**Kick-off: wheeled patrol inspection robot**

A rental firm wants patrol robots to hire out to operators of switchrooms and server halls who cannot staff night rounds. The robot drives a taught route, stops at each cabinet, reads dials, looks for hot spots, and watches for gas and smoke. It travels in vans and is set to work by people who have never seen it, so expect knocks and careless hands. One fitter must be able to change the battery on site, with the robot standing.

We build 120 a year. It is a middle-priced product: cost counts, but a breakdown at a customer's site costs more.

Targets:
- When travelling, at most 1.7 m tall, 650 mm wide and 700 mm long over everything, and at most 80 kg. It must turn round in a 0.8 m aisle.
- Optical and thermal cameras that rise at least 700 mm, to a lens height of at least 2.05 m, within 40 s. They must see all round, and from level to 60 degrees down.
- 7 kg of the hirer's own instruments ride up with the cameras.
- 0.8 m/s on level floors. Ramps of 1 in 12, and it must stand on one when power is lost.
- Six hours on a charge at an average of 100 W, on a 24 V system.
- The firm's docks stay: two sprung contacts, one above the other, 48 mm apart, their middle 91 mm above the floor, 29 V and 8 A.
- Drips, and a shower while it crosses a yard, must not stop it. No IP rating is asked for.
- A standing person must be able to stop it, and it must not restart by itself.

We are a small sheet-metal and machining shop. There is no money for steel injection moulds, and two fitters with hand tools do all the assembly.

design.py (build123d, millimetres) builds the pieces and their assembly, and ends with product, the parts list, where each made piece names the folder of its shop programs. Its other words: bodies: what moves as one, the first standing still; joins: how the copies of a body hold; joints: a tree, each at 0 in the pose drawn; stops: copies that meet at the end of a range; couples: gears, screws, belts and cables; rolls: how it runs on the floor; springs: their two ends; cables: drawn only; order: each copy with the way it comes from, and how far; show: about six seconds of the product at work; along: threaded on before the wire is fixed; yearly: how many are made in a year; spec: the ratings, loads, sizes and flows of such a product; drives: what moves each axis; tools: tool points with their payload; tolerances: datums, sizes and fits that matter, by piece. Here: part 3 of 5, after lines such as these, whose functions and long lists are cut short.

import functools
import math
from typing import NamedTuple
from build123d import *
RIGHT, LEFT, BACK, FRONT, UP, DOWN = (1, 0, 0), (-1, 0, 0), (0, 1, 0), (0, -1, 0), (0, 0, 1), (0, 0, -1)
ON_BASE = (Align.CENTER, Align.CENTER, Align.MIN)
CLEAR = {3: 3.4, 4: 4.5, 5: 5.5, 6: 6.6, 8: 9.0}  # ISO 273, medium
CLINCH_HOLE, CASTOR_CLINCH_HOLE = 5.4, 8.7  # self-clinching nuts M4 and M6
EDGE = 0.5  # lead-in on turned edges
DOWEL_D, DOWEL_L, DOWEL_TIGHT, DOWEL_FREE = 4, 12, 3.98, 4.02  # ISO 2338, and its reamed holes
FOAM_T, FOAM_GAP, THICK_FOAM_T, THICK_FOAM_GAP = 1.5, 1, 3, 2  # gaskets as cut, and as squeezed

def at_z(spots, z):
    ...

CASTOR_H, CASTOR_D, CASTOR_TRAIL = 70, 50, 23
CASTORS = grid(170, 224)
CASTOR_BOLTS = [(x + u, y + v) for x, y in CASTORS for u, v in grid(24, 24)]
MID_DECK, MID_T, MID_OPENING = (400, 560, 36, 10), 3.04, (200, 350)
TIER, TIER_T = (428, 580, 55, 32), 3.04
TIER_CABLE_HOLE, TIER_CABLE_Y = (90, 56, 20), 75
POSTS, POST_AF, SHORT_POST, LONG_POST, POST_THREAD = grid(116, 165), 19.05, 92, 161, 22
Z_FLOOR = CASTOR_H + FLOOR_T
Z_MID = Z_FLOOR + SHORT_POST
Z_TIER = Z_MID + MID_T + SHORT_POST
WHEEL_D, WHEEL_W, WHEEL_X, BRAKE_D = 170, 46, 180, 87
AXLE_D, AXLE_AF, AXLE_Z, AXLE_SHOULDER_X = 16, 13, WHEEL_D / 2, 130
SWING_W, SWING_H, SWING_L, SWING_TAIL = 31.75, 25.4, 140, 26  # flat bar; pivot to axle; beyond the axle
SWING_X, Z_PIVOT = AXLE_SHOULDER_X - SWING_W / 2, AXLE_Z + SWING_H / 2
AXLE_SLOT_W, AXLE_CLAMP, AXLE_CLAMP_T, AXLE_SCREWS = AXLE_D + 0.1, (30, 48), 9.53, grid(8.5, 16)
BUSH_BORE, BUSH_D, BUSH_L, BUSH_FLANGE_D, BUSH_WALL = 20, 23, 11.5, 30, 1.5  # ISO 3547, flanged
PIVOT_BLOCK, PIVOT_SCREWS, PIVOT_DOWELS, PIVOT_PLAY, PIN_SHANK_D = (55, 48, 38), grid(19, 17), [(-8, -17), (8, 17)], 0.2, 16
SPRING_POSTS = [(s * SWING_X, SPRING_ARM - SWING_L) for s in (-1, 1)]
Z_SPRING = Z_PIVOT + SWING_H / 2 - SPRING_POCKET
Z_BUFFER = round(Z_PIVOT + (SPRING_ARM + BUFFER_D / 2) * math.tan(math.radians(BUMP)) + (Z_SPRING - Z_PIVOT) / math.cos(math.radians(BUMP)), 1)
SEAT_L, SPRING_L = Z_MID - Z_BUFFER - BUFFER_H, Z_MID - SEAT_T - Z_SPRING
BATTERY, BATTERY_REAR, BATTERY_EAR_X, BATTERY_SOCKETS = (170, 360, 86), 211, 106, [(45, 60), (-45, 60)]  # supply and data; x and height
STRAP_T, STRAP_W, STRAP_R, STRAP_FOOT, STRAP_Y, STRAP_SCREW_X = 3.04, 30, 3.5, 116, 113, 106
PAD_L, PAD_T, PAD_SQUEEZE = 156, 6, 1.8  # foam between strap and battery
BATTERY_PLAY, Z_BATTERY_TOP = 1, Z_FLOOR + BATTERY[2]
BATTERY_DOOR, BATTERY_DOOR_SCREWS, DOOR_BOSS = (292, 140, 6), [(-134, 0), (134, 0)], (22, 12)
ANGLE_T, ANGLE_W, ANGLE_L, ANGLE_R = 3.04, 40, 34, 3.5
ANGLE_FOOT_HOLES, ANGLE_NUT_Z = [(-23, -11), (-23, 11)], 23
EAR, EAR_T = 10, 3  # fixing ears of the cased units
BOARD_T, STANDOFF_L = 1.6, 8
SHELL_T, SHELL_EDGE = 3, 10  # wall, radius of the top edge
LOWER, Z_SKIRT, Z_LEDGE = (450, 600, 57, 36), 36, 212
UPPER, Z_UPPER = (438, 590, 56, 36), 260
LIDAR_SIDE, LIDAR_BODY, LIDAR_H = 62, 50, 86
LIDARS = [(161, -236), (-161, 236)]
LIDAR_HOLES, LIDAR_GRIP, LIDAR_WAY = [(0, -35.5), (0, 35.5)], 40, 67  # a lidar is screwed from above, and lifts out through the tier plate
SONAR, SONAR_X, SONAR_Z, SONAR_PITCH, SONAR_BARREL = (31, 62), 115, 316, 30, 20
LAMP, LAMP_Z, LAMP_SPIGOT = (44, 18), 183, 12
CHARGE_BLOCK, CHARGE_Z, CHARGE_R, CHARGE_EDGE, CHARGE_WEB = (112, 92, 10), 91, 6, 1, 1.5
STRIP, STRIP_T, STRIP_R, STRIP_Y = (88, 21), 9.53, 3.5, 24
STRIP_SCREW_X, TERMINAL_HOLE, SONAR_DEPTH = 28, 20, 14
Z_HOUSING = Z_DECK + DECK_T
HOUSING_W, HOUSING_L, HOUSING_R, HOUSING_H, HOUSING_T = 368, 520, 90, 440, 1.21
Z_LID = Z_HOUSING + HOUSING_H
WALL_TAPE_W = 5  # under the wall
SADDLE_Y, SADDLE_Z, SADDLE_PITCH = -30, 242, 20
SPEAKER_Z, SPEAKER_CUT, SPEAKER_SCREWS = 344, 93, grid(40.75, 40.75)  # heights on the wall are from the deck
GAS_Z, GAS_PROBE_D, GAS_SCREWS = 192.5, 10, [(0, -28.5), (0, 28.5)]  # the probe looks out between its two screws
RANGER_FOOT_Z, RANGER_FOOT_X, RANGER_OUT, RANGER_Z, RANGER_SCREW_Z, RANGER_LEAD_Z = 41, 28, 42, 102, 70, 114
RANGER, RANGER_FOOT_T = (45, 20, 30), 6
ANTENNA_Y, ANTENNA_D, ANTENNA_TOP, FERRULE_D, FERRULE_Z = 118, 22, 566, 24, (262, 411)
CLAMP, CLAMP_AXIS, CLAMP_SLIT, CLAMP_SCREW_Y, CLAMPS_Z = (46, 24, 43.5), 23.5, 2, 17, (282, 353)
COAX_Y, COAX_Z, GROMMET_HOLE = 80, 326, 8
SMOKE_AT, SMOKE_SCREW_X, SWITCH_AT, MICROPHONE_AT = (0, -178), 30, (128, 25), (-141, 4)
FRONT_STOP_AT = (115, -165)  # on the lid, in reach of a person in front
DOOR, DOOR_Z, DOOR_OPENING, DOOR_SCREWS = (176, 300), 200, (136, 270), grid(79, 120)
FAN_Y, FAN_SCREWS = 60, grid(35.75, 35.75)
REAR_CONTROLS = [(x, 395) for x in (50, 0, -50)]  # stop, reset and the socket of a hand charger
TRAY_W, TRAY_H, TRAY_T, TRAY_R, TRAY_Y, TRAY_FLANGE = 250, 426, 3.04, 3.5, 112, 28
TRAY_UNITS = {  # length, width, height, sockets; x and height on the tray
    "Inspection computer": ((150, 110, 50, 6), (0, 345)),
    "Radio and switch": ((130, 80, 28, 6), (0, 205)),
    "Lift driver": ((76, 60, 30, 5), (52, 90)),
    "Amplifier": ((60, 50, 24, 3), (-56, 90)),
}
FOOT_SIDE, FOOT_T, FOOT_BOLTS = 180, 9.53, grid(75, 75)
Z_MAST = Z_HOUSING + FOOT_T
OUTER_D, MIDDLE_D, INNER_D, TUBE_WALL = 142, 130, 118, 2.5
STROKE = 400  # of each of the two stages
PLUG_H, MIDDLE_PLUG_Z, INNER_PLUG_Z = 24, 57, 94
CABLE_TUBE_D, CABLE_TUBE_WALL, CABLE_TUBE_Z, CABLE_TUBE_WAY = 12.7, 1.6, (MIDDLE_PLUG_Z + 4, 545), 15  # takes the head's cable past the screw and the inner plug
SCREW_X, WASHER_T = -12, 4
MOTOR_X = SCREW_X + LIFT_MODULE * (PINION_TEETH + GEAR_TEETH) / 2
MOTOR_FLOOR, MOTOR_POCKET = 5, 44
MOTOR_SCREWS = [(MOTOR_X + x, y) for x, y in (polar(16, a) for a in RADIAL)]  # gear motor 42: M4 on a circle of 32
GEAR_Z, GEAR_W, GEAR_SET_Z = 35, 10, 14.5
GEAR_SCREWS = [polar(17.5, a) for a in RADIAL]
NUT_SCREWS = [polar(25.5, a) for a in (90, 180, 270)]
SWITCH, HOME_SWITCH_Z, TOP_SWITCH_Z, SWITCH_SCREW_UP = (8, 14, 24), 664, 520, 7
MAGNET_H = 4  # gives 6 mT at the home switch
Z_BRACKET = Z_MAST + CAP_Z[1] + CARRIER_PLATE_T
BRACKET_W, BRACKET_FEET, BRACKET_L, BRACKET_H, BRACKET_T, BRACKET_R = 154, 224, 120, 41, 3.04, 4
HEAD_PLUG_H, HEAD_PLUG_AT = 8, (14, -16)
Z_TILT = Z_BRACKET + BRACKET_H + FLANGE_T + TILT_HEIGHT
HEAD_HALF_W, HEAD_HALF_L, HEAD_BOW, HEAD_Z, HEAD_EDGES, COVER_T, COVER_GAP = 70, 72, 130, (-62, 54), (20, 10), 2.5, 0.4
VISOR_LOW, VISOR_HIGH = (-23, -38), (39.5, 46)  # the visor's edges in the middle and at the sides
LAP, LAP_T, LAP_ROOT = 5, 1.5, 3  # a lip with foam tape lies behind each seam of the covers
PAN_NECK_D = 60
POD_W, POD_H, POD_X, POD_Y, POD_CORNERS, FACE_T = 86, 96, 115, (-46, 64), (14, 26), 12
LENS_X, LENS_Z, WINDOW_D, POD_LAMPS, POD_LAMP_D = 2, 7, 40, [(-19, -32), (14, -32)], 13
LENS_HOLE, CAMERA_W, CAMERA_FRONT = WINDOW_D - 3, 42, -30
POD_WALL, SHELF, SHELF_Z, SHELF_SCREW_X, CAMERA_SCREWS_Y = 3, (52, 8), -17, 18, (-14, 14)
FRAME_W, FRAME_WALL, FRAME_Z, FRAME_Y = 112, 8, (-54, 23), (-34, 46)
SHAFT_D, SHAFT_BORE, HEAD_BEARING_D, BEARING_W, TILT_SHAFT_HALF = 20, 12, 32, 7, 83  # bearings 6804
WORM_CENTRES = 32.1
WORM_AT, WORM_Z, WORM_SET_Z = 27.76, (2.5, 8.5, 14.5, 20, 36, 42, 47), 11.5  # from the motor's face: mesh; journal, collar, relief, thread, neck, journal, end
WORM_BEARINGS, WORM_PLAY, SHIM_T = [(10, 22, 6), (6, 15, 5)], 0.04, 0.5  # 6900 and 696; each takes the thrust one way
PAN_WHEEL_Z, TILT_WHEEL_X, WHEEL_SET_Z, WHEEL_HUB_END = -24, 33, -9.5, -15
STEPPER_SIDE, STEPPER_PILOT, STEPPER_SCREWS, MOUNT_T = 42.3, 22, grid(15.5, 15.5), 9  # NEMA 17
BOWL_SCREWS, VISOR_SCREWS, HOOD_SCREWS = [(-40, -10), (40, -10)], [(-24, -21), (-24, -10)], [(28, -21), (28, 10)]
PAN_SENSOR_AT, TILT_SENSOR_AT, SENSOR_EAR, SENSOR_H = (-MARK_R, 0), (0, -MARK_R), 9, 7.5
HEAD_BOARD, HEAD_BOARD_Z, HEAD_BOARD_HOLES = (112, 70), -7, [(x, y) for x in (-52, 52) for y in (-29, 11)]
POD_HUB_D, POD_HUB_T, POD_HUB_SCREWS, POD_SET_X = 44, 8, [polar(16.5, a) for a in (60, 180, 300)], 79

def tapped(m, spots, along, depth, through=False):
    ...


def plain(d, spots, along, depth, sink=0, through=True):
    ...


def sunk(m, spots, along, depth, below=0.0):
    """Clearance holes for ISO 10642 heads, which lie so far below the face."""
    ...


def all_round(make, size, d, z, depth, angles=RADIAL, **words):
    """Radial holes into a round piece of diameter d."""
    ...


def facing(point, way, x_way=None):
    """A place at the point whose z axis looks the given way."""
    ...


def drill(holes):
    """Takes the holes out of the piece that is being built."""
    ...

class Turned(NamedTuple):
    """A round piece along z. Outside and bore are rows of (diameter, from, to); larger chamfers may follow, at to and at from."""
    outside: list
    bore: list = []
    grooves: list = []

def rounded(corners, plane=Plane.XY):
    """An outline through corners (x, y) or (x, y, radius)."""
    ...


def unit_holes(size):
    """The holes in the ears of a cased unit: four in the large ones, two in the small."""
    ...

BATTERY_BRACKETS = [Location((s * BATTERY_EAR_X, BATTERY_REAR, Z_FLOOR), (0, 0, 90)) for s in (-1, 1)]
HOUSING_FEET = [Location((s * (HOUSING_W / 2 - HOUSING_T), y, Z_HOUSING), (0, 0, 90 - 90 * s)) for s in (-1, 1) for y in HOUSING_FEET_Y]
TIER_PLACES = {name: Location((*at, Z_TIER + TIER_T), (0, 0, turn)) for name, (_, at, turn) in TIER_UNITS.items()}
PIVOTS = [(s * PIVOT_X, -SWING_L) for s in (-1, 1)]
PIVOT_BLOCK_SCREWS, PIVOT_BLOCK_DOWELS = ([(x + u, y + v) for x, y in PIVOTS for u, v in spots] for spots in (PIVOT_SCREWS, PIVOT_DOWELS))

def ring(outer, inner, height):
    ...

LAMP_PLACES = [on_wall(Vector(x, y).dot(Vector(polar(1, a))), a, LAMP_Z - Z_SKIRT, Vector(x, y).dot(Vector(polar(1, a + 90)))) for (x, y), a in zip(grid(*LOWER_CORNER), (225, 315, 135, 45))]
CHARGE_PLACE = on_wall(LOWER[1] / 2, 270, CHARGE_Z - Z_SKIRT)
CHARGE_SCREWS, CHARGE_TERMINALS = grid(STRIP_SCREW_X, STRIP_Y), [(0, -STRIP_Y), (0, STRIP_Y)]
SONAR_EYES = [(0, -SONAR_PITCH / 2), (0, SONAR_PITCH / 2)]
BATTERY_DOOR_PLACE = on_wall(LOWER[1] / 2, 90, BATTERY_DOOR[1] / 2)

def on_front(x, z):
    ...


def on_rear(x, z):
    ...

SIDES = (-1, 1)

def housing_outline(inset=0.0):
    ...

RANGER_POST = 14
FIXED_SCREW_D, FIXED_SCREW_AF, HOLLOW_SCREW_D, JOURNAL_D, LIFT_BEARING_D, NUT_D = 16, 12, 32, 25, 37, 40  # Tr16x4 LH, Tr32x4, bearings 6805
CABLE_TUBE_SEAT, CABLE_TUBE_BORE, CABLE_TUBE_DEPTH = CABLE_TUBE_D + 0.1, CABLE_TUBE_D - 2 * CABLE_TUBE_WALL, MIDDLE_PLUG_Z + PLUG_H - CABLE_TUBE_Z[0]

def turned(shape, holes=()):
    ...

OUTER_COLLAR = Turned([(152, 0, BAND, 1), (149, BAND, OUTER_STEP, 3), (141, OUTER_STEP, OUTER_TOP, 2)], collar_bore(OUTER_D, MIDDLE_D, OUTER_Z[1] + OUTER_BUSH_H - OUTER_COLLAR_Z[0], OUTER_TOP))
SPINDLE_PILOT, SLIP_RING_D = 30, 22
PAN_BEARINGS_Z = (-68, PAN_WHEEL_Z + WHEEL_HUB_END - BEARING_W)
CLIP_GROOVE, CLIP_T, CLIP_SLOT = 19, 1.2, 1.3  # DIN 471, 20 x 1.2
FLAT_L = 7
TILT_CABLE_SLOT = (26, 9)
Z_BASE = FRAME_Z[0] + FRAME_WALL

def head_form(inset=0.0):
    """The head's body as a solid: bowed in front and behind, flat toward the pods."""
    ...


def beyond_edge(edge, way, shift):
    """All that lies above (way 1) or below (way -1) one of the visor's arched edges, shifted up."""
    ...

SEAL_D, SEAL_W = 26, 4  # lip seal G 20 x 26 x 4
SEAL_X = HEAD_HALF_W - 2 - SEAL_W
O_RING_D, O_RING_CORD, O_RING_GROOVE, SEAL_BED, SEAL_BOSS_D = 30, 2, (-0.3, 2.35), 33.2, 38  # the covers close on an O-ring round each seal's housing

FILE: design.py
SEAL_HOUSING = Turned([(SEAL_BED - 0.6, -2, SEAL_W)], [(SHAFT_D + 2, -2, 0), (SEAL_D - 0.05, 0, SEAL_W)], [(O_RING_D, *O_RING_GROOVE)])


def make_seal_housing():
    return turned(SEAL_HOUSING)


@functools.cache
def head_shell():
    """The skin of the body with all its bosses; bowl, visor and hood are cut from it."""
    with BuildPart() as shell:
        add(head_form())
        add(head_form(COVER_T), mode=Mode.SUBTRACT)
        with Locations(*at_z(BOWL_SCREWS, HEAD_Z[0] + 1)):
            Cylinder(5, FRAME_Z[0] - HEAD_Z[0] - 1, align=ON_BASE)
        drill(sunk(3, at_z(BOWL_SCREWS, HEAD_Z[0]), UP, 8, 0.2) + plain(PAN_NECK_D + 0.8, [(0, 0, HEAD_Z[0])], UP, COVER_T))
        for s in SIDES:
            with Locations(*(facing((s * FRAME_W / 2, y, z), (s, 0, 0)) for y, z in VISOR_SCREWS + HOOD_SCREWS)):
                Cylinder(4.5, HEAD_HALF_W - FRAME_W / 2 - 1, align=ON_BASE)
            with Locations(facing((s * (SEAL_X - 4), 0, 0), (s, 0, 0))):
                Cylinder(SEAL_BOSS_D / 2, SEAL_W + 5, align=ON_BASE)
            drill(sunk(3, [(s * HEAD_HALF_W, y, z) for y, z in VISOR_SCREWS + HOOD_SCREWS], (-s, 0, 0), HEAD_HALF_W - FRAME_W / 2, 0.2))
            drill(plain(SHAFT_D + 2, [(s * HEAD_HALF_W, 0, 0)], (-s, 0, 0), SEAL_W + 6) + plain(SEAL_BED, [(s * (SEAL_X - 2.3), 0, 0)], (s, 0, 0), SEAL_W + 2.6, through=False))
    return shell.part


def visor_room(grow):
    with BuildPart() as room:
        with Locations((0, grow - 45, 0)):
            Box(2 * HEAD_HALF_W + 1, 90, 150)
        add(beyond_edge(VISOR_HIGH, 1, grow), mode=Mode.SUBTRACT)
    return room.part


LIP_FACE, LIP_BACK, TAPE_FACE, TAPE_EDGE = COVER_T + FOAM_GAP, COVER_T + FOAM_GAP + LAP_T, COVER_T + FOAM_GAP - FOAM_T, 0.5  # depths under the skin; the tape's distance from the seam


def layer(outer, inner, keep, *drop):
    """What lies between two depths under the body's skin, in one room and outside the others."""
    with BuildPart() as part:
        add(head_form(outer))
        add(keep, mode=Mode.INTERSECT)
        for room in (head_form(inner), *drop):
            add(room, mode=Mode.SUBTRACT)
    return part.part


def low_seam(outer, inner, low, high):
    return layer(outer, inner, beyond_edge(VISOR_LOW, -1, high), beyond_edge(VISOR_LOW, -1, low))


def visor_seam(outer, inner, low, high):
    """Along the visor's top and sides; it stops short of the seals and of the bowl's lip."""
    seals = Box(2 * HEAD_HALF_W, SEAL_BOSS_D, SEAL_BOSS_D + 2 * COVER_GAP, mode=Mode.PRIVATE)
    return layer(outer, inner, visor_room(high), visor_room(low), beyond_edge(VISOR_LOW, -1, LAP + COVER_GAP), seals)


def make_head_bowl():
    lips = [low_seam(LIP_FACE, LIP_BACK, -LAP_ROOT, LAP), low_seam(TAPE_FACE, LIP_BACK, -LAP_ROOT, -COVER_GAP / 2)]
    with BuildPart() as bowl:
        add(head_shell())
        add(beyond_edge(VISOR_LOW, -1, -COVER_GAP / 2), mode=Mode.INTERSECT)
        add(lips)
    return bowl.part


def make_head_visor():
    with BuildPart() as visor:
        add(head_shell())
        add(visor_room(-COVER_GAP / 2), mode=Mode.INTERSECT)
        add(beyond_edge(VISOR_LOW, -1, COVER_GAP / 2), mode=Mode.SUBTRACT)
    return visor.part


def make_head_hood():
    lips = [visor_seam(LIP_FACE, LIP_BACK, -LAP, LAP_ROOT), visor_seam(TAPE_FACE, LIP_BACK, COVER_GAP / 2, LAP_ROOT)]
    with BuildPart() as hood:
        add(head_shell())
        add(visor_room(COVER_GAP / 2), mode=Mode.SUBTRACT)
        add(beyond_edge(VISOR_LOW, -1, COVER_GAP / 2), mode=Mode.SUBTRACT)
        for lip in lips:
            add(lip)
    return hood.part


POD_HUB_PILOT = 26
POD_HUB = Turned([(POD_HUB_PILOT - 0.3, -POD_WALL + 0.5, 0), (POD_HUB_D, 0, POD_HUB_T)], [(SHAFT_D + 0.03, -POD_WALL + 0.5, POD_HUB_T)])
POD_HUB_X = POD_X - POD_W / 2 + POD_WALL
POD_HUB_HOLES = tapped(3, at_z(POD_HUB_SCREWS, POD_HUB_T), DOWN, POD_HUB_T, True) + all_round(tapped, 4, POD_HUB_D, POD_SET_X - POD_HUB_X, 12, [0], through=True)


def make_pod_hub():
    return turned(POD_HUB, POD_HUB_HOLES)


def pod_corners(inset):
    x, z, (top, bottom) = POD_W / 2 - inset, POD_H / 2 - inset, (r - inset for r in POD_CORNERS)
    return [(-x, -z, bottom), (x, -z, bottom), (x, z, top), (-x, z, top)]


def pod_outline(y, inset=0.0):
    return rounded(pod_corners(inset), Plane.XZ.offset(-y))


def make_pod_gasket():
    """Lies round the spigot of a face"""
    with BuildPart() as gasket:
        extrude(rounded(pod_corners(0)), FOAM_T)
        extrude(rounded(pod_corners(POD_WALL + 0.2)), FOAM_T, mode=Mode.SUBTRACT)
    return gasket.part


def make_lens_gasket():
    return ring(CAMERA_W + 1, LENS_HOLE, THICK_FOAM_T)


SHELF_SCREWS = [(s * SHELF_SCREW_X, SHELF_Z - SHELF[1] / 2) for s in SIDES]


def pod_shell(side):
    """Built about the middle of the pod on the tilt axis; side is the way out from the body."""
    length, wall_x = POD_Y[1] - POD_Y[0] - FOAM_GAP, -side * POD_W / 2
    with BuildPart() as shell:
        extrude(pod_outline(POD_Y[1]), length)
        fillet(shell.edges().group_by(Axis.Y)[-1], 12)
        with BuildPart(mode=Mode.SUBTRACT) as room:
            extrude(pod_outline(POD_Y[1] - POD_WALL, POD_WALL), length)
            fillet(room.edges().group_by(Axis.Y)[-1], 12 - POD_WALL)
        drill(plain(POD_HUB_PILOT, [(wall_x, 0, 0)], (side, 0, 0), POD_WALL) + sunk(3, [(wall_x, -u, v) for u, v in POD_HUB_SCREWS], (side, 0, 0), POD_WALL, 0.1))
        drill(plain(CLEAR[3], [(x, POD_Y[1], z) for x, z in SHELF_SCREWS], FRONT, POD_WALL))
    return shell.part


def make_right_pod():
    return pod_shell(1)


def make_left_pod():
    return pod_shell(-1)


FACE_Y, WINDOW_T, WINDOW_LIP = POD_Y[0] - FACE_T, 2, 1.2


def pod_face(side, lamps):
    """The pod's front, with the shelf that carries its camera."""
    with BuildPart() as face:
        extrude(pod_outline(POD_Y[0]), FACE_T)
        fillet(face.edges().group_by(Axis.Y)[0], 6)
        extrude(pod_outline(POD_Y[0] + 4, POD_WALL + 0.25), 5)  # spigot in the pod's mouth
        extrude(pod_outline(POD_Y[0] + 4, POD_WALL + 2.25), FACE_T, mode=Mode.SUBTRACT)
        with Locations((0, FACE_Y + 3, SHELF_Z)):
            Box(SHELF[0], POD_Y[1] - POD_WALL - FACE_Y - 3, SHELF[1], align=(Align.CENTER, Align.MIN, Align.MAX))
        lens = (side * LENS_X, FACE_Y, LENS_Z)
        drill(plain(LENS_HOLE, [lens], BACK, 4))
        if lamps:  # seat of the window
            drill(plain(WINDOW_D + 0.3, [(lens[0], FACE_Y + WINDOW_LIP, LENS_Z)], BACK, 4, through=False))
        drill(plain(POD_LAMP_D - 3, [(x, FACE_Y, z) for x, z in lamps], BACK, 4))
        drill(plain(2.4, [(x, POD_Y[1] - POD_WALL, z) for x, z in SHELF_SCREWS], FRONT, 12, through=False))
        drill(plain(CLEAR[3], [(lens[0], y, SHELF_Z) for y in CAMERA_SCREWS_Y], DOWN, SHELF[1]))
    return face.part


def make_zoom_face():
    return pod_face(1, POD_LAMPS)


def make_thermal_face():
    return pod_face(-1, [])


# ---------------------------------------------------------------- bought parts
SCREW_HEADS = {  # diameter and height of the head, key
    "ISO4762": {3: (5.5, 3, 2.5), 4: (7, 4, 3), 5: (8.5, 5, 4), 6: (10, 6, 5), 8: (13, 8, 6)},
    "ISO7380": {3: (5.7, 1.65, 2), 4: (7.6, 2.2, 2.5), 5: (9.5, 2.75, 3), 6: (10.5, 3.3, 4), 8: (14, 4.4, 5)},
    "ISO10642": {3: (6.72, 0, 2), 4: (8.96, 0, 2.5), 5: (11.2, 0, 3)},
    "ISO4026": {3: (3, 0, 1.5), 4: (4, 0, 2), 8: (8, 0, 4)},
    "TAPPING": {2.9: (5.5, 2.4, 0)},
}


@functools.cache
def make_screw(name):
    """A standard screw by its name, such as ISO4762 M4x12."""
    standard, size = name.split()
    d, length = map(float, size.lstrip("M").split("x"))
    head, high, key = SCREW_HEADS[standard][d]
    r, tip = d / 2, min(0.12 * d, 0.6)
    point = [(0.3, -length), (r, 0.8 * d - length)] if standard == "TAPPING" else [(r - tip, -length), (r, tip - length)]
    top = {
        "ISO4762": [(r, 0), (head / 2, 0), (head / 2, 0.9 * high), (0.45 * head, high)],
        "ISO7380": [(r, 0), (head / 2, 0), (head / 2, 0.15 * high), (0.42 * head, 0.55 * high), (0.68 * key, high)],
        "ISO10642": [(r, r - head / 2), (head / 2, 0)],
        "ISO4026": [(r, 0)],
        "TAPPING": [(r, 0), (head / 2, 0), (head / 2, 0.58 * high), (0.33 * head, high)],
    }[standard]
    with BuildPart() as screw:
        revolve(rounded([(0, -length), *point, *top, (0, high)], Plane.XZ), Axis.Z)
        with BuildSketch(Plane.XY.offset(high)):
            if key:
                RegularPolygon(key / 2, 6, major_radius=False)
            else:
                Rectangle(3, 0.7)
                Rectangle(0.7, 3)
        extrude(amount=-0.42 * d, mode=Mode.SUBTRACT)
    return screw.part


def revolved(corners):
    with BuildPart() as part:
        revolve(rounded(corners, Plane.XZ), Axis.Z)
    return part.part


def make_clinch_nut():
    return revolved([(2, -0.9), (2.7, -0.9), (2.7, 0), (3.95, 0), (3.95, 2), (2, 2)])


def make_castor_clinch_nut():
    return revolved([(3, -0.9), (CASTOR_CLINCH_HOLE / 2, -0.9), (CASTOR_CLINCH_HOLE / 2, 0), (5.5, 0), (5.5, 4), (3, 4)])


def make_insert():
    return revolved([(2, -8), (2.5, -8), (2.5, 0), (2, 0)])


GLAND_H = 22


def make_cable_gland():
    with BuildPart() as gland:
        revolve(rounded([(3.5, -8), (6, -8), (6, 5.5), (8.35, 5.5), (8.35, 16.5), (6, GLAND_H), (3.5, GLAND_H)], Plane.XZ), Axis.Z)
        with BuildSketch():
            RegularPolygon(15 / 2, 6, major_radius=False)
            Circle(3.5, mode=Mode.SUBTRACT)
        extrude(amount=3.5)
    return gland.part


TERMINAL_T, TERMINAL_BARREL = 0.8, (6.2, 0, 9)


def make_ring_terminal():
    with BuildPart() as terminal:
        with BuildSketch():
            Circle(4)
            with Locations((TERMINAL_BARREL[0] / 2, 0)):
                Rectangle(TERMINAL_BARREL[0], 4)
            Circle(4.3 / 2, mode=Mode.SUBTRACT)
        extrude(amount=TERMINAL_T)
        with Locations(TERMINAL_BARREL[:2]):
            Cylinder(2.2, TERMINAL_BARREL[2], align=ON_BASE)
    return terminal.part


def liner(outline, depth):
    """A rubber edge 1 thick for an opening of that width, length and radius; its lip lies below z = 0."""
    width, length, r = outline
    with BuildPart() as edge:
        with BuildSketch():
            RectangleRounded(*outline)
        extrude(amount=depth)
        with BuildSketch():
            RectangleRounded(width + 2, length + 2, r + 1)
        extrude(amount=-1)
        with BuildSketch():
            RectangleRounded(width - 2, length - 2, r - 1)
        extrude(amount=depth + 1, both=True, mode=Mode.SUBTRACT)
    return edge.part


def make_edge_strip():
    return liner(TIER_CABLE_HOLE, TIER_T + 1)


def make_shaft_grommet():
    return liner((*TILT_CABLE_SLOT, TILT_CABLE_SLOT[1] / 2 - 0.01), 5.5)


def make_wall_tape():
    with BuildPart() as tape:
        with BuildSketch():
            add(housing_outline(HOUSING_T + 1 - WALL_TAPE_W))
            add(housing_outline(HOUSING_T + 1), mode=Mode.SUBTRACT)
        extrude(amount=THICK_FOAM_T)
    return tape.part


def make_bowl_tape():
    return low_seam(TAPE_FACE, LIP_FACE, TAPE_EDGE, LAP)


def make_hood_tape():
    return visor_seam(TAPE_FACE, LIP_FACE, -LAP, -TAPE_EDGE).solids().sort_by(SortBy.VOLUME)[-1]


SHORT_TAPE_L, SHORT_TAPE_Z = 12, -25.7


def make_short_tape():
    with BuildPart() as tape:
        Box(FOAM_T, LAP - TAPE_EDGE, SHORT_TAPE_L)
    return tape.part


def make_o_ring():
    with BuildPart() as seal:
        Torus((O_RING_D + O_RING_CORD) / 2, O_RING_CORD / 2)
    return seal.part


def make_cable_bush():
    r = CABLE_TUBE_BORE / 2 + 0.1
    return revolved([(3, -4), (r, -4), (r, 0), (CABLE_TUBE_D / 2, 0), (CABLE_TUBE_D / 2, 2, 1), (3, 2)])


SADDLE_H, SADDLE_HOLES = 9, [(-SADDLE_PITCH / 2, 0), (SADDLE_PITCH / 2, 0)]


def make_cable_saddle():
    with BuildPart() as saddle:
        with BuildSketch():
            SlotCenterToCenter(SADDLE_PITCH, 10)
        extrude(amount=SADDLE_H)
        drill(plain(6, [(0, -5, SADDLE_H / 2)], BACK, 10) + plain(3, at_z(SADDLE_HOLES, 0), UP, 7, through=False))
    return saddle.part


def make_dowel():
    r = DOWEL_D / 2
    return revolved([(0, 0), (r - 0.4, 0), (r, 0.4), (r, DOWEL_L - 0.4), (r - 0.4, DOWEL_L), (0, DOWEL_L)])


def make_shim():
    return ring(STEPPER_PILOT - 0.2, 18, SHIM_T)


def make_washer():
    return ring(22, 6.4, WASHER_T)


def make_standoff():
    with BuildPart() as standoff:
        with BuildSketch():
            RegularPolygon(5.5 / 2, 6, major_radius=False)
        extrude(amount=STANDOFF_L)
        Cylinder(1.5, 6, align=(Align.CENTER, Align.CENTER, Align.MAX))
        with Locations((0, 0, STANDOFF_L)):
            Hole(1.5, 6)
    return standoff.part


def make_circlip():
    with BuildPart() as clip:
        with BuildSketch():
            with Locations((0, 0.4)):
                Circle(CLIP_GROOVE / 2 + 2.2)
            with Locations((-3.8, -11), (3.8, -11)):
                RectangleRounded(4, 4.5, 1)
                Circle(1, mode=Mode.SUBTRACT)
            Circle(CLIP_GROOVE / 2, mode=Mode.SUBTRACT)
            with Locations((0, -11)):
                Rectangle(3.6, 8, mode=Mode.SUBTRACT)
        extrude(amount=CLIP_T)
    return clip.part


LIFT_BEARING, HEAD_BEARING = (JOURNAL_D, LIFT_BEARING_D, BEARING_W), (SHAFT_D, HEAD_BEARING_D, BEARING_W)


def race_wall(bore, outside):
    return 0.32 * (outside - bore) / 2


def make_inner_ring(bore, outside, width):
    return ring(bore + 2 * race_wall(bore, outside), bore, width)


def make_outer_ring(bore, outside, width):
    wall, big = race_wall(bore, outside), outside / 2
    small, land = bore / 2 + wall + 0.05, big - 0.95 * wall
    return revolved([(small, 0.3), (land, 0.3), (land, 0), (big, 0), (big, width), (land, width), (land, width - 0.3), (small, width - 0.3)])


def make_lip_seal(shaft, outer):
    r, big = shaft / 2, outer / 2
    return revolved([(r, 2.6), (r + 0.8, 0), (big, 0), (big, SEAL_W), (big - 1, SEAL_W), (big - 1, 1), (r + 1.4, 1), (r + 0.8, 3.2), (r, 3.2)])


def make_grommet():
    r = GROMMET_HOLE / 2
    return revolved([(2.1, -HOUSING_T - 1.5), (r + 0.5, -HOUSING_T - 1.5), (r + 0.8, -HOUSING_T), (r, -HOUSING_T), (r, 0), (r + 2, 0), (r + 1.5, 2), (2.1, 2)])


def make_castor_plate():
    with BuildPart() as plate:
        with BuildSketch():
            RectangleRounded(60, 60, 5)
            with GridLocations(48, 48, 2, 2):
                Circle(3.1, mode=Mode.SUBTRACT)
        extrude(amount=-2)
        revolve(rounded([(0, -2), (14.4, -2), (18.4, -6), (4, -6), (4, -12.1), (5.8, -12.1), (3.6, -14), (0, -14)], Plane.XZ), Axis.Z)  # upper race and king pin
    return plate.part


CASTOR_AXLE = (-CASTOR_TRAIL, 0, CASTOR_D / 2 - CASTOR_H)


def make_castor_fork():
    with BuildPart() as fork:
        with BuildSketch(Plane.YZ):
            with Locations((0, -10 - CASTOR_H)):
                RectangleRounded(29, 2 * CASTOR_H, 5)
                RectangleRounded(25, 2 * CASTOR_H - 4, 3, mode=Mode.SUBTRACT)
        extrude(amount=CASTOR_D, both=True)
        extrude(rounded([(20, -9), (-20, -9), (-20, -18), (-33, -53, 7), (-17, -53, 7), (20, -18)], Plane.XZ), CASTOR_D, both=True, mode=Mode.INTERSECT)
        with Locations((0, 0, -10)):  # lower race
            Cone(20, 18.4, 3.95, align=ON_BASE)
            Cylinder(4.1, 24, mode=Mode.SUBTRACT)
        with Locations(Location(CASTOR_AXLE, (90, 0, 0))):
            Cylinder(3, 30)
        for s in SIDES:
            with BuildSketch(Plane((CASTOR_AXLE[0], s * 14.5, CASTOR_AXLE[2]), RIGHT, (0, s, 0))):
                RegularPolygon(4.8, 6, major_radius=False)
            extrude(amount=3.9)
    return fork.part


def make_castor_wheel():
    r = CASTOR_D / 2
    half = [(3.1, 12.3), (7.4, 12.3), (7.4, 4), (16.5, 4), (16.5, 10), (r, 10, 3.2)]
    return revolved(half + [(c[0], -c[1], *c[2:]) for c in half[::-1]])


# Hub motor: z runs outward along the axle from the middle of the tyre.
AXLE_END, AXLE_SHOULDER, RIM_D = AXLE_SHOULDER_X - SWING_W - WHEEL_X, AXLE_SHOULDER_X - WHEEL_X, 136


def make_hub_stator():
    with BuildPart() as stator:
        revolve(rounded([(0, AXLE_END), (AXLE_D / 2, AXLE_END), (AXLE_D / 2, AXLE_SHOULDER), (10, AXLE_SHOULDER), (10, -15), (56, -15), (56, 15), (10, 15), (10, 21), (0, 21)], Plane.XZ), Axis.Z)
        with Locations((0, AXLE_AF / 2 + 2, AXLE_END), (0, -AXLE_AF / 2 - 2, AXLE_END)):
            Box(AXLE_D, 4, AXLE_SHOULDER - AXLE_END, align=ON_BASE, mode=Mode.SUBTRACT)
    return stator.part


def make_wheel_brake():
    """Springs close it on a disc that the rotor drives, and its coil opens it; the motor's leads leave through its case."""
    return revolved([(10, AXLE_SHOULDER + 1), (BRAKE_D / 2, AXLE_SHOULDER + 1, 2), (BRAKE_D / 2, -22.5), (26.5, -22.5), (22.5, -26.5), (10, -26.5)])


def make_hub_rotor():
    r = RIM_D / 2
    return revolved([(10.04, -26), (22, -26), (26, -22), (r, -22), (r, 22), (30, 22), (26, 25), (0, 25), (0, 21.1), (10.04, 21.1), (10.04, 15.1), (20, 15.1), (20, 17), (57, 17), (57, -17), (20, -17), (20, -15.1), (10.04, -15.1)])


def make_tyre():
    r, big, w = RIM_D / 2, WHEEL_D / 2, WHEEL_W / 2
    tread = [p for z in (-8, 8) for p in ((big, z - 1.5), (big - 2, z - 1.5), (big - 2, z + 1.5), (big, z + 1.5))]
    return revolved([(r, -w), (big, -w, 9), *tread, (big, w, 9), (r, w)])


def make_pivot_bush():
    r, big, end = BUSH_BORE / 2, BUSH_D / 2, BUSH_WALL - BUSH_L
    return revolved([(r, end), (big - 0.2, end), (big, end + 0.6), (big, 0), (BUSH_FLANGE_D / 2, 0), (BUSH_FLANGE_D / 2, BUSH_WALL), (r, BUSH_WALL, 0.9 * BUSH_WALL)])


def make_battery():
    """A slide-in pack; its rear face, with ears, handle and sockets, begins at y = 0."""
    width, length, height = BATTERY
    with BuildPart() as pack:
        extrude(rounded([(0, 0), (0, height), (12 - length, height), (-length, height - 4), (-length, 2), (6 - length, 0)], Plane.YZ), width / 2, both=True)
        with Locations((0, 0, height / 2)):
            Box(width, EAR_T, height, align=(Align.CENTER, Align.MIN, Align.CENTER))
        with BuildSketch(Plane.XZ):
            with Locations((0, ANGLE_NUT_Z)):
                RectangleRounded(2 * BATTERY_EAR_X + 18, 30, 5)
                with Locations((-BATTERY_EAR_X, 0), (BATTERY_EAR_X, 0)):
                    Circle(CLEAR[5] / 2, mode=Mode.SUBTRACT)
        extrude(amount=-EAR_T)
        with BuildSketch(Plane.XY.offset(ANGLE_NUT_Z)):  # handle
            RectangleRounded(116, 76, 12)
            RectangleRounded(100, 60, 4, mode=Mode.SUBTRACT)
        extrude(amount=4, both=True)
        with Locations(*((x, EAR_T, z) for x, z in BATTERY_SOCKETS)):  # keyed sockets
            Box(30, 12, 14, mode=Mode.SUBTRACT)
    return pack.part


SOCKET_Z, SOCKET = 12, (14, 12, 11)


def unit_sockets(size):
    length, width, _, count = size
    return [(length * ((k + 0.5) / count - 0.5), width / 2, SOCKET_Z) for k in range(count)]


def make_cased_unit(size):
    """A box with fixing ears and a ribbed lid; its sockets look toward +y."""
    length, width, height, _ = size
    with BuildPart() as unit:
        with BuildSketch():
            RectangleRounded(length + 2 * EAR, width, 3)
            with Locations(*unit_holes(size)):
                Circle(CLEAR[3] / 2, mode=Mode.SUBTRACT)
        extrude(amount=EAR_T)
        Box(length, width, height, align=ON_BASE)
        Box(length - 4, width, 1, align=ON_BASE, mode=Mode.SUBTRACT)  # it stands on its ears
        with Locations((0, 0, height)):
            with GridLocations(12, 0, int(length / 12) - 1, 1):
                Box(6, width, 0.2 * height, mode=Mode.SUBTRACT)
        with Locations(*unit_sockets(size)):
            Box(*SOCKET, mode=Mode.SUBTRACT)
    return unit.part


def make_lidar():
    with BuildPart() as lidar:
        with BuildSketch():
            RectangleRounded(LIDAR_SIDE, LIDAR_SIDE, 4, rotation=45)
        extrude(amount=LIDAR_BODY)
        drill(plain(CLEAR[4], at_z(LIDAR_HOLES, 0), UP, LIDAR_GRIP) + plain(7.8, at_z(LIDAR_HOLES, LIDAR_GRIP), UP, LIDAR_BODY - LIDAR_GRIP, through=False))
    return lidar.part


def make_lidar_window():
    return revolved([(0, 0), (30, 0), (28, LIDAR_H - LIDAR_BODY, 3), (0, LIDAR_H - LIDAR_BODY)])


def make_sonar():
    with BuildPart() as sonar:
        with BuildSketch():
            SlotOverall(SONAR[1], SONAR[0], rotation=90)
        extrude(amount=3)
        fillet(sonar.edges().group_by(Axis.Z)[-1], 1.2)
        with Locations(*SONAR_EYES):
            Cylinder(SONAR_BARREL / 2, SONAR_DEPTH, align=(Align.CENTER, Align.CENTER, Align.MAX))
        with Locations(*at_z(SONAR_EYES, 3)):
            Cylinder(8, 2, mode=Mode.SUBTRACT)
    return sonar.part


def make_corner_lamp():
    with BuildPart() as lamp:
        with BuildSketch():
            SlotOverall(*LAMP)
        extrude(amount=3)
        fillet(lamp.edges().group_by(Axis.Z)[-1], 2.2)
        Cylinder(LAMP_SPIGOT / 2, 8, align=(Align.CENTER, Align.CENTER, Align.MAX))
    return lamp.part


def make_speaker():
    with BuildPart() as speaker:
        with BuildSketch():
            RectangleRounded(102, 102, 12)
            with Locations(*SPEAKER_SCREWS):
                Circle(CLEAR[4] / 2, mode=Mode.SUBTRACT)
        extrude(amount=2)
        revolve(rounded([(0, 0), (45.5, 0), (28, -21), (30, -21), (30, -37), (0, -37)], Plane.XZ), Axis.Z)
        revolve(rounded([(0, 3), (44, 3), (42, 0), (12, -14), (0, -9)], Plane.XZ), Axis.Z, mode=Mode.SUBTRACT)
    return speaker.part

def make_smoke_detector():
    with BuildPart() as detector:
        revolve(rounded([(0, 0), (52, 0), (52, 13), (56, 14), (56, 30, 10), (38, 46, 12), (26, 47), (26, 55), (32, 55), (32, 63, 5), (0, 64)], Plane.XZ), Axis.Z)
        with Locations((0, 0, 46)):  # ribs between the smoke inlets
            with PolarLocations(28, 4, 45):
                Box(7, 5, 10, align=ON_BASE)
        drill(plain(4, [(-SMOKE_SCREW_X, 0, 0), (SMOKE_SCREW_X, 0, 0)], UP, 10, through=False))
    return detector.part


PANEL_THREAD, PANEL_DEPTH = 22, 40


def panel_part(front):
    """A control for a 22 mm hole, from the outline of what stands in front of the panel."""
    return revolved([(0, -PANEL_DEPTH), (9.5, -PANEL_DEPTH), (9.5, -14), (PANEL_THREAD / 2, -14), (PANEL_THREAD / 2, 0), *front])


def make_main_switch():
    with BuildPart() as switch:
        add(panel_part([(19.5, 0), (19.5, 5), (18.5, 5), (17.5, 31, 3), (0, 31)]))
        with Locations((0, 0, 8)):  # grip flutes
            with PolarLocations(20, 12):
                Cylinder(3, 30, align=ON_BASE, mode=Mode.SUBTRACT)
    return switch.part


def make_microphone():
    with BuildPart() as microphone:
        add(panel_part([(23, 0), (22, 2.5), (0, 3)]))
        with Locations((0, 0, 3)):
            with PolarLocations(8, 6):
                Cylinder(1.2, 4, mode=Mode.SUBTRACT)
    return microphone.part


def make_stop_button():
    return panel_part([(14.75, 0), (14.75, 11), (9, 11), (9, 20), (20, 20, 1.5), (20, 39, 9), (0, 39)])


def make_reset_button():
    return panel_part([(14.75, 0), (14.75, 9), (11, 9), (11, 11, 1), (0, 11)])


def make_charging_socket():
    return panel_part([(14, 0), (14, 3), (12, 3), (12, 12, 2), (0, 12)])


def make_panel_nut():
    with BuildPart() as nut:
        with BuildSketch():
            RegularPolygon(27 / 2, 6, major_radius=False)
            Circle(PANEL_THREAD / 2, mode=Mode.SUBTRACT)
        extrude(amount=5)
    return nut.part


def make_gas_sensor():
    with BuildPart() as sensor:
        with BuildSketch():
            RectangleRounded(56, 84, 5)
        extrude(amount=28)
        revolve(rounded([(0, 0), (GAS_PROBE_D / 2, 0), (GAS_PROBE_D / 2, -6, 2.5), (0, -6)], Plane.XZ), Axis.Z)  # sintered probe, out through the wall
        drill(plain(4, at_z(GAS_SCREWS, 0), UP, 9, through=False))
    return sensor.part


def make_range_sensor():
    """It looks toward -y, and its lug lies on the bracket's post."""
    lug_z = RANGER_SCREW_Z - RANGER_Z
    with BuildPart() as sensor:
        Box(*RANGER)
        fillet(sensor.edges().filter_by(Axis.Y), 4)
        with BuildSketch(Plane.XZ.offset(RANGER_POST / 2)):
            with Locations((0, lug_z / 2 - 4)):
                SlotCenterToCenter(-lug_z - 8, 10, rotation=90)
        extrude(amount=2.5)
        drill(plain(CLEAR[3], [(0, -RANGER[1] / 2, lug_z)], BACK, 3) + plain(14, [(x, -RANGER[1] / 2, 0) for x in (-10, 10)], BACK, 1, through=False))
    return sensor.part


PLUG_L = 60


def make_antenna():
    """Plug, ferrule and rod."""
    r, h, top = FERRULE_D / 2, FERRULE_Z[1] - FERRULE_Z[0], ANTENNA_TOP - FERRULE_Z[0]
    return revolved([(0, -PLUG_L), (5, -PLUG_L), (6, -46), (10, -44), (10, -20), (8, -20), (8, -14), (10.5, -14), (10.5, 0), (r, 0), (r, h), (ANTENNA_D / 2, h), (ANTENNA_D / 2, top, 3), (0, top)])


def make_fan():
    with BuildPart() as fan:
        with BuildSketch():
            RectangleRounded(80, 80, 4)
            Circle(38, mode=Mode.SUBTRACT)
            Circle(17)
            with PolarLocations(27, 7):
                Rectangle(26, 7, rotation=25)
            with Locations(*FAN_SCREWS):
                Circle(2, mode=Mode.SUBTRACT)
        extrude(amount=25)
    return fan.part


# Lift screws and nuts stand at their heights in the mast. The screw maker machines their ends and flanges to these sizes.
CLIMB_NUT_Z, PUSH_NUT_Z, NUT_FLANGE_T = (9, GEAR_Z + 2), (INNER_PLUG_Z - 8, INNER_PLUG_Z + 32), 6


def make_fixed_screw():
    r, stop = FIXED_SCREW_D / 2, CLIMB_NUT_Z[1] + STROKE
    with BuildPart() as screw:
        revolve(rounded([(0, 1 - FOOT_T), (r, 1 - FOOT_T), (r, stop), (9.75, stop), (9.75, stop + 4), (0, stop + 4)], Plane.XZ), Axis.Z)
        with Locations((0, FIXED_SCREW_AF / 2 + 2, -FOOT_T), (0, -FIXED_SCREW_AF / 2 - 2, -FOOT_T)):
            Box(FIXED_SCREW_D, 4, FOOT_T, align=ON_BASE, mode=Mode.SUBTRACT)
        drill(plain(6, [(0, 0, 1 - FOOT_T)], UP, 16, through=False))
    return screw.part


def make_climbing_nut():
    r, low = FIXED_SCREW_D / 2 + 0.05, GEAR_Z - NUT_FLANGE_T
    with BuildPart() as nut:
        revolve(rounded([(r, CLIMB_NUT_Z[0]), (13, CLIMB_NUT_Z[0]), (13, low), (22, low), (22, GEAR_Z), (12.48, GEAR_Z), (12.48, CLIMB_NUT_Z[1]), (r, CLIMB_NUT_Z[1])], Plane.XZ), Axis.Z)
        drill(plain(CLEAR[4], at_z(GEAR_SCREWS, low), UP, NUT_FLANGE_T))
    return nut.part


def make_hollow_screw():
    r, j, shoulder, stop = HOLLOW_SCREW_D / 2, (JOURNAL_D + 0.01) / 2, MIDDLE_PLUG_Z + PLUG_H, PUSH_NUT_Z[1] + STROKE
    with BuildPart() as screw:
        revolve(rounded([(10, CLIMB_NUT_Z[1]), (j - EDGE, CLIMB_NUT_Z[1]), (j, CLIMB_NUT_Z[1] + EDGE), (j, shoulder), (14.25, shoulder), (14.25, shoulder + 2), (r, shoulder + 2), (r, stop), (19, stop), (19, stop + 5), (10, stop + 5)], Plane.XZ), Axis.Z)
        with Locations((-j, 0, GEAR_Z + GEAR_SET_Z)):  # flat for the gear's set screw
            Box(1.6, JOURNAL_D, FLAT_L, mode=Mode.SUBTRACT)
    return screw.part


def make_pushing_nut():
    r = HOLLOW_SCREW_D / 2 + 0.05
    with BuildPart() as nut:
        revolve(rounded([(r, PUSH_NUT_Z[0]), (31, PUSH_NUT_Z[0]), (31, INNER_PLUG_Z), (NUT_D / 2, INNER_PLUG_Z), (NUT_D / 2, PUSH_NUT_Z[1]), (r, PUSH_NUT_Z[1])], Plane.XZ), Axis.Z)
        split(bisect_by=Plane.YZ.offset(22), keep=Keep.BOTTOM)
        drill(plain(4, at_z(NUT_SCREWS, PUSH_NUT_Z[0]), UP, 8))
    return nut.part


LIFT_MOTOR_L = 122.5


def make_lift_motor():
    with BuildPart() as motor:
        revolve(rounded([(0, -LIFT_MOTOR_L), (19, -LIFT_MOTOR_L), (19, -108.5), (20.9, -108.5), (20.9, -41.5), (21, -41.5), (21, 0), (12.5, 0), (12.5, 2.5), (4.05, 2.5), (4.05, -8.05), (0, -8.05)], Plane.XZ), Axis.Z)
        drill(plain(4, [(x - MOTOR_X, y, 0) for x, y in MOTOR_SCREWS], DOWN, 8, through=False))
    return motor.part


def make_motor_shaft(d, flat, cut):
    with BuildPart() as shaft:
        with Locations((0, 0, -8)):
            Cylinder(d / 2, 30, align=ON_BASE)
        chamfer(shaft.edges().group_by(Axis.Z)[-1], 0.4)
        with Locations((flat, 0, 22 - cut)):
            Box(d, d, cut, align=ON_BASE, mode=Mode.SUBTRACT)
    return shaft.part


def make_stepper():
    with BuildPart() as motor:
        Box(STEPPER_SIDE, STEPPER_SIDE, 20, align=(Align.CENTER, Align.CENTER, Align.MAX))
        chamfer(motor.edges().filter_by(Axis.Z), 4.5)
        Cylinder(STEPPER_PILOT / 2, 2, align=ON_BASE)
        drill(plain(5.1, [(0, 0, 2)], DOWN, 10.05, through=False) + plain(3, at_z(STEPPER_SCREWS, 0), DOWN, 4.5, through=False))
    return motor.part


def make_magnetic_switch():
    """x looks away from the tube."""
    with BuildPart() as switch:
        with Locations((SWITCH[0] / 2, 0, 2)):
            Box(*SWITCH)
        fillet(switch.edges().filter_by(Axis.X), 3)
        drill(plain(CLEAR[3], [(0, 0, SWITCH_SCREW_UP)], RIGHT, SWITCH[0]))
    return switch.part


def make_magnet():
    return revolved([(0, 0), (3, 0), (3, MAGNET_H), (0, MAGNET_H)])


def make_slip_ring():
    return revolved([(0, -28), (SLIP_RING_D / 2, -28), (SLIP_RING_D / 2, 0), (4, 0), (4, 8), (0, 8)])


def make_head_plug():
    return panel_part([(13, 0), (13, 2), (9, 2), (9, HEAD_PLUG_H), (0, HEAD_PLUG_H)])


def make_home_sensor():
    ear = (0, -SENSOR_EAR)
    with BuildPart() as sensor:
        with BuildSketch():
            SlotCenterPoint((ear[0] / 2, ear[1] / 2), ear, 7)
            with Locations(ear):
                Circle(CLEAR[3] / 2, mode=Mode.SUBTRACT)
        extrude(amount=2)
        Cylinder(4, SENSOR_H, align=ON_BASE)
    return sensor.part


def camera(length, lens):
    """A block camera that looks toward -y; lens is the outline of its barrel, from the body forward."""
    with BuildPart() as block:
        with Locations((0, CAMERA_FRONT, 0)):
            Box(CAMERA_W, length, 2 * (LENS_Z - SHELF_Z), align=(Align.CENTER, Align.MIN, Align.CENTER))
        revolve(rounded([(0, CAMERA_FRONT), (lens[0][0], CAMERA_FRONT), *lens]), Axis.Y)
        drill(plain(3, [(0, y, SHELF_Z - LENS_Z) for y in CAMERA_SCREWS_Y], UP, 6, through=False))
    return block.part


def make_zoom_camera():
    return camera(76, [(17, FACE_Y + 6), (14, FACE_Y + 6), (14, FACE_Y + 8), (0, FACE_Y + 8)])


def make_thermal_camera():
    barrel, shoulder = LENS_HOLE / 2 - 0.2, FACE_Y + 4 + THICK_FOAM_GAP
    return camera(52, [(CAMERA_W / 2 + 0.5, shoulder), (barrel, shoulder), (barrel, FACE_Y + 0.5), (14, FACE_Y + 0.5), (13, FACE_Y + 3), (0, FACE_Y + 1.5)])


def make_window():
    return revolved([(0, 0), (WINDOW_D / 2, 0), (WINDOW_D / 2, WINDOW_T), (0, WINDOW_T)])


def make_pod_lamp():
    r = POD_LAMP_D / 2
    return revolved([(0, -10), (r - 1.6, -10), (r - 1.6, 0), (r, 0), (r, 1.5, 1), (0, 2.2)])


# ---------------------------------------------------------------- where each copy stands
LOWER_AT, UPPER_AT, HOUSING_AT, MAST_AT, HEAD_AT = (Pos(0, 0, z) for z in (Z_SKIRT, Z_UPPER, Z_HOUSING, Z_MAST, Z_TILT))
SCREW_AT = MAST_AT * Pos(SCREW_X, 0)
WHEELS_AT = [facing((s * WHEEL_X, 0, AXLE_Z), (s, 0, 0), (0, s, 0)) for s in SIDES]
CASTORS_AT = [Location((x, y, CASTOR_H), (0, 0, -90)) for x, y in CASTORS]
ARMS_AT = [Pos(s * SWING_X, -SWING_L, Z_PIVOT) for s in SIDES]
PIN_WASHERS_AT = [p * facing((-s * SWING_W / 2, 0, 0), (-s, 0, 0)) for s, p in zip(SIDES, ARMS_AT)]
BATTERY_AT, BATTERY_DOOR_AT = Pos(0, BATTERY_REAR, Z_FLOOR), LOWER_AT * BATTERY_DOOR_PLACE
CHARGE_AT = LOWER_AT * CHARGE_PLACE
DOOR_AT = HOUSING_AT * facing(on_rear(0, DOOR_Z), BACK, LEFT)
TRAY_AT = Location((0, TRAY_Y, Z_HOUSING), (0, 0, 90))
TRAY_PLACES = {name: facing((x, TRAY_Y, Z_HOUSING + z), BACK, RIGHT) for name, (_, (x, z)) in TRAY_UNITS.items()}
SPEAKER_AT, RANGER_FOOT_AT = (HOUSING_AT * facing(on_front(0, z), FRONT, RIGHT) for z in (SPEAKER_Z, RANGER_FOOT_Z))
RANGER_AT = HOUSING_AT * Pos(0, -HOUSING_L / 2 - RANGER_OUT, RANGER_Z)
Z_TOP = Z_LID + HOUSING_T
PANEL_PARTS = [Pos(*SWITCH_AT, Z_TOP), Pos(*MICROPHONE_AT, Z_TOP), *(HOUSING_AT * facing(on_rear(*at), BACK) for at in REAR_CONTROLS), Pos(*FRONT_STOP_AT, Z_TOP)]
CLAMPS = [(s, Z_HOUSING + z) for s in SIDES for z in CLAMPS_Z]
LIFT_MOTOR_AT = MAST_AT * facing((MOTOR_X, 0, MIDDLE_PLUG_Z + MOTOR_FLOOR), DOWN, RIGHT)
GEAR_AT, PINION_AT = SCREW_AT * Pos(0, 0, GEAR_Z), MAST_AT * Pos(MOTOR_X, 0, GEAR_Z)
SWITCHES_AT = [MAST_AT * Pos(OUTER_COLLAR.outside[0][0] / 2, 0, HOME_SWITCH_Z), MAST_AT * Pos(OUTER_D / 2, 0, TOP_SWITCH_Z)]
Z_FLANGE = Z_BRACKET + BRACKET_H
STEPPERS_AT = [HEAD_AT * facing((-WORM_AT, WORM_CENTRES, PAN_WHEEL_Z), RIGHT, FRONT), HEAD_AT * facing((TILT_WHEEL_X, WORM_CENTRES, WORM_AT), DOWN, FRONT)]
WORM_WHEELS_AT = [HEAD_AT * facing((0, 0, PAN_WHEEL_Z), UP, BACK), HEAD_AT * facing((TILT_WHEEL_X, 0, 0), LEFT, BACK)]
HEAD_BEARINGS_AT = [*(HEAD_AT * Pos(0, 0, z) for z in PAN_BEARINGS_Z), *(HEAD_AT * facing((s * FRAME_W / 2, 0, 0), (-s, 0, 0)) for s in SIDES)]
LIFT_BEARINGS_AT = [SCREW_AT * Pos(0, 0, z) for z in (MIDDLE_PLUG_Z, MIDDLE_PLUG_Z + PLUG_H - BEARING_W)]
PODS_AT = [HEAD_AT * Pos(s * POD_X, 0, 0) for s in SIDES]
SEALS_AT = [HEAD_AT * facing((s * SEAL_X, 0, 0), (s, 0, 0)) for s in SIDES]
WORM_BEARINGS_AT, STEADY_BEARINGS_AT = ([p * Pos(0, 0, z) for p in STEPPERS_AT] for z in (WORM_Z[0], WORM_Z[-2]))
LENSES_AT = [HEAD_AT * Pos(s * (POD_X + LENS_X), 0, LENS_Z) for s in SIDES]
POD_HUBS_AT = [HEAD_AT * facing((s * POD_HUB_X, 0, 0), (s, 0, 0), FRONT) for s in SIDES]
HEAD_BOARD_AT = HEAD_AT * facing((0, FRAME_Y[0], HEAD_BOARD_Z), FRONT, RIGHT)
HOME_SENSORS_AT = [HEAD_AT * Location((*PAN_SENSOR_AT, Z_BASE + STANDOFF_L), (0, 0, -90)), HEAD_AT * facing((FRAME_W / 2 - FRAME_WALL, *TILT_SENSOR_AT), LEFT, FRONT)]


def spots_at(spots, z):
    return [Pos(x, y, z) for x, y in spots]


def heads(spots, z, way=UP, base=Pos()):
    """Places of upright screws whose heads bear at the height z."""
    return [base * facing((x, y, z), way) for x, y in spots]


def in_holes(base, holes, out=0.0):
    """Places of screws in a piece's holes; their heads bear so far outside the mouths."""
    return [base * facing(Vector(h.at) - Vector(h.along) * out, -Vector(h.along)) for h in holes]


AT = {
    "Floor plate": [Pos(0, 0, CASTOR_H)],
    "Castor clinch nut": spots_at(CASTOR_BOLTS, Z_FLOOR),
    "Castor plate": CASTORS_AT,
    "Castor fork": CASTORS_AT,
    "Castor wheel": [p * facing(CASTOR_AXLE, BACK) for p in CASTORS_AT],
    "Spring post": spots_at(SPRING_POSTS, Z_FLOOR),
    "Short post": spots_at(POSTS, Z_FLOOR) + spots_at(POSTS, Z_MID + MID_T),
    "Long post": spots_at(POSTS, Z_TIER + TIER_T),
    "Pivot block": spots_at(PIVOTS, Z_FLOOR),
    "Pivot dowel": spots_at(PIVOT_BLOCK_DOWELS, CASTOR_H),
    "Pivot bush": [facing((x + s * PIVOT_BLOCK[0] / 2, y, Z_PIVOT), (s, 0, 0)) for x, y in PIVOTS for s in SIDES],
    "Pivot pin": [facing((s * AXLE_SHOULDER_X, -SWING_L, Z_PIVOT), (s, 0, 0)) for s in SIDES],
    "Pin washer": PIN_WASHERS_AT,
    "Swing arm": ARMS_AT,
    "Axle clamp": [Pos(s * SWING_X, 0, AXLE_Z - AXLE_AF / 2 - AXLE_CLAMP_T) for s in SIDES],
    "Wheel brake": WHEELS_AT,
    "Hub motor stator": WHEELS_AT,
    "Hub motor rotor": WHEELS_AT,
    "Tyre": WHEELS_AT,
    "Wheel spring": spots_at(SPRING_POSTS, Z_SPRING),
    "Bump buffer": spots_at(SPRING_POSTS, Z_BUFFER),
    "Spring seat": spots_at(SPRING_POSTS, Z_MID - SEAT_L),
    "Battery": [BATTERY_AT],
    "Battery door": [BATTERY_DOOR_AT],
    "Door boss": heads(BATTERY_DOOR_SCREWS, -SHELL_T, DOWN, BATTERY_DOOR_AT),
    "Battery strap": [Pos(0, s * STRAP_Y, Z_FLOOR) for s in SIDES],
    "Battery pad": [Pos(0, s * STRAP_Y, Z_BATTERY_TOP - PAD_SQUEEZE) for s in SIDES],
    "Angle bracket": BATTERY_BRACKETS + HOUSING_FEET,
    "Angle clinch nut": [p * facing((-ANGLE_T, 0, ANGLE_NUT_Z), LEFT) for p in BATTERY_BRACKETS + HOUSING_FEET],
    "Mid deck": [Pos(0, 0, Z_MID)],
    "Lidar": spots_at(LIDARS, Z_MID + MID_T),
    "Lidar window": spots_at(LIDARS, Z_MID + MID_T + LIDAR_BODY),
    "Lower shell": [LOWER_AT],
    "Corner lamp": [LOWER_AT * p for p in LAMP_PLACES],
    "Charging block": [CHARGE_AT],
    "Charging bezel": [CHARGE_AT],
    "Contact strip": [CHARGE_AT * Pos(0, s * STRIP_Y, CHARGE_WEB) for s in SIDES],
    "Ring terminal": heads(CHARGE_TERMINALS, CHARGE_WEB, DOWN, CHARGE_AT),
    "Tier plate": [Pos(0, 0, Z_TIER)],
    "Edge strip": [Pos(0, TIER_CABLE_Y, Z_TIER)],
    **{name: [place] for name, place in (TIER_PLACES | TRAY_PLACES).items()},
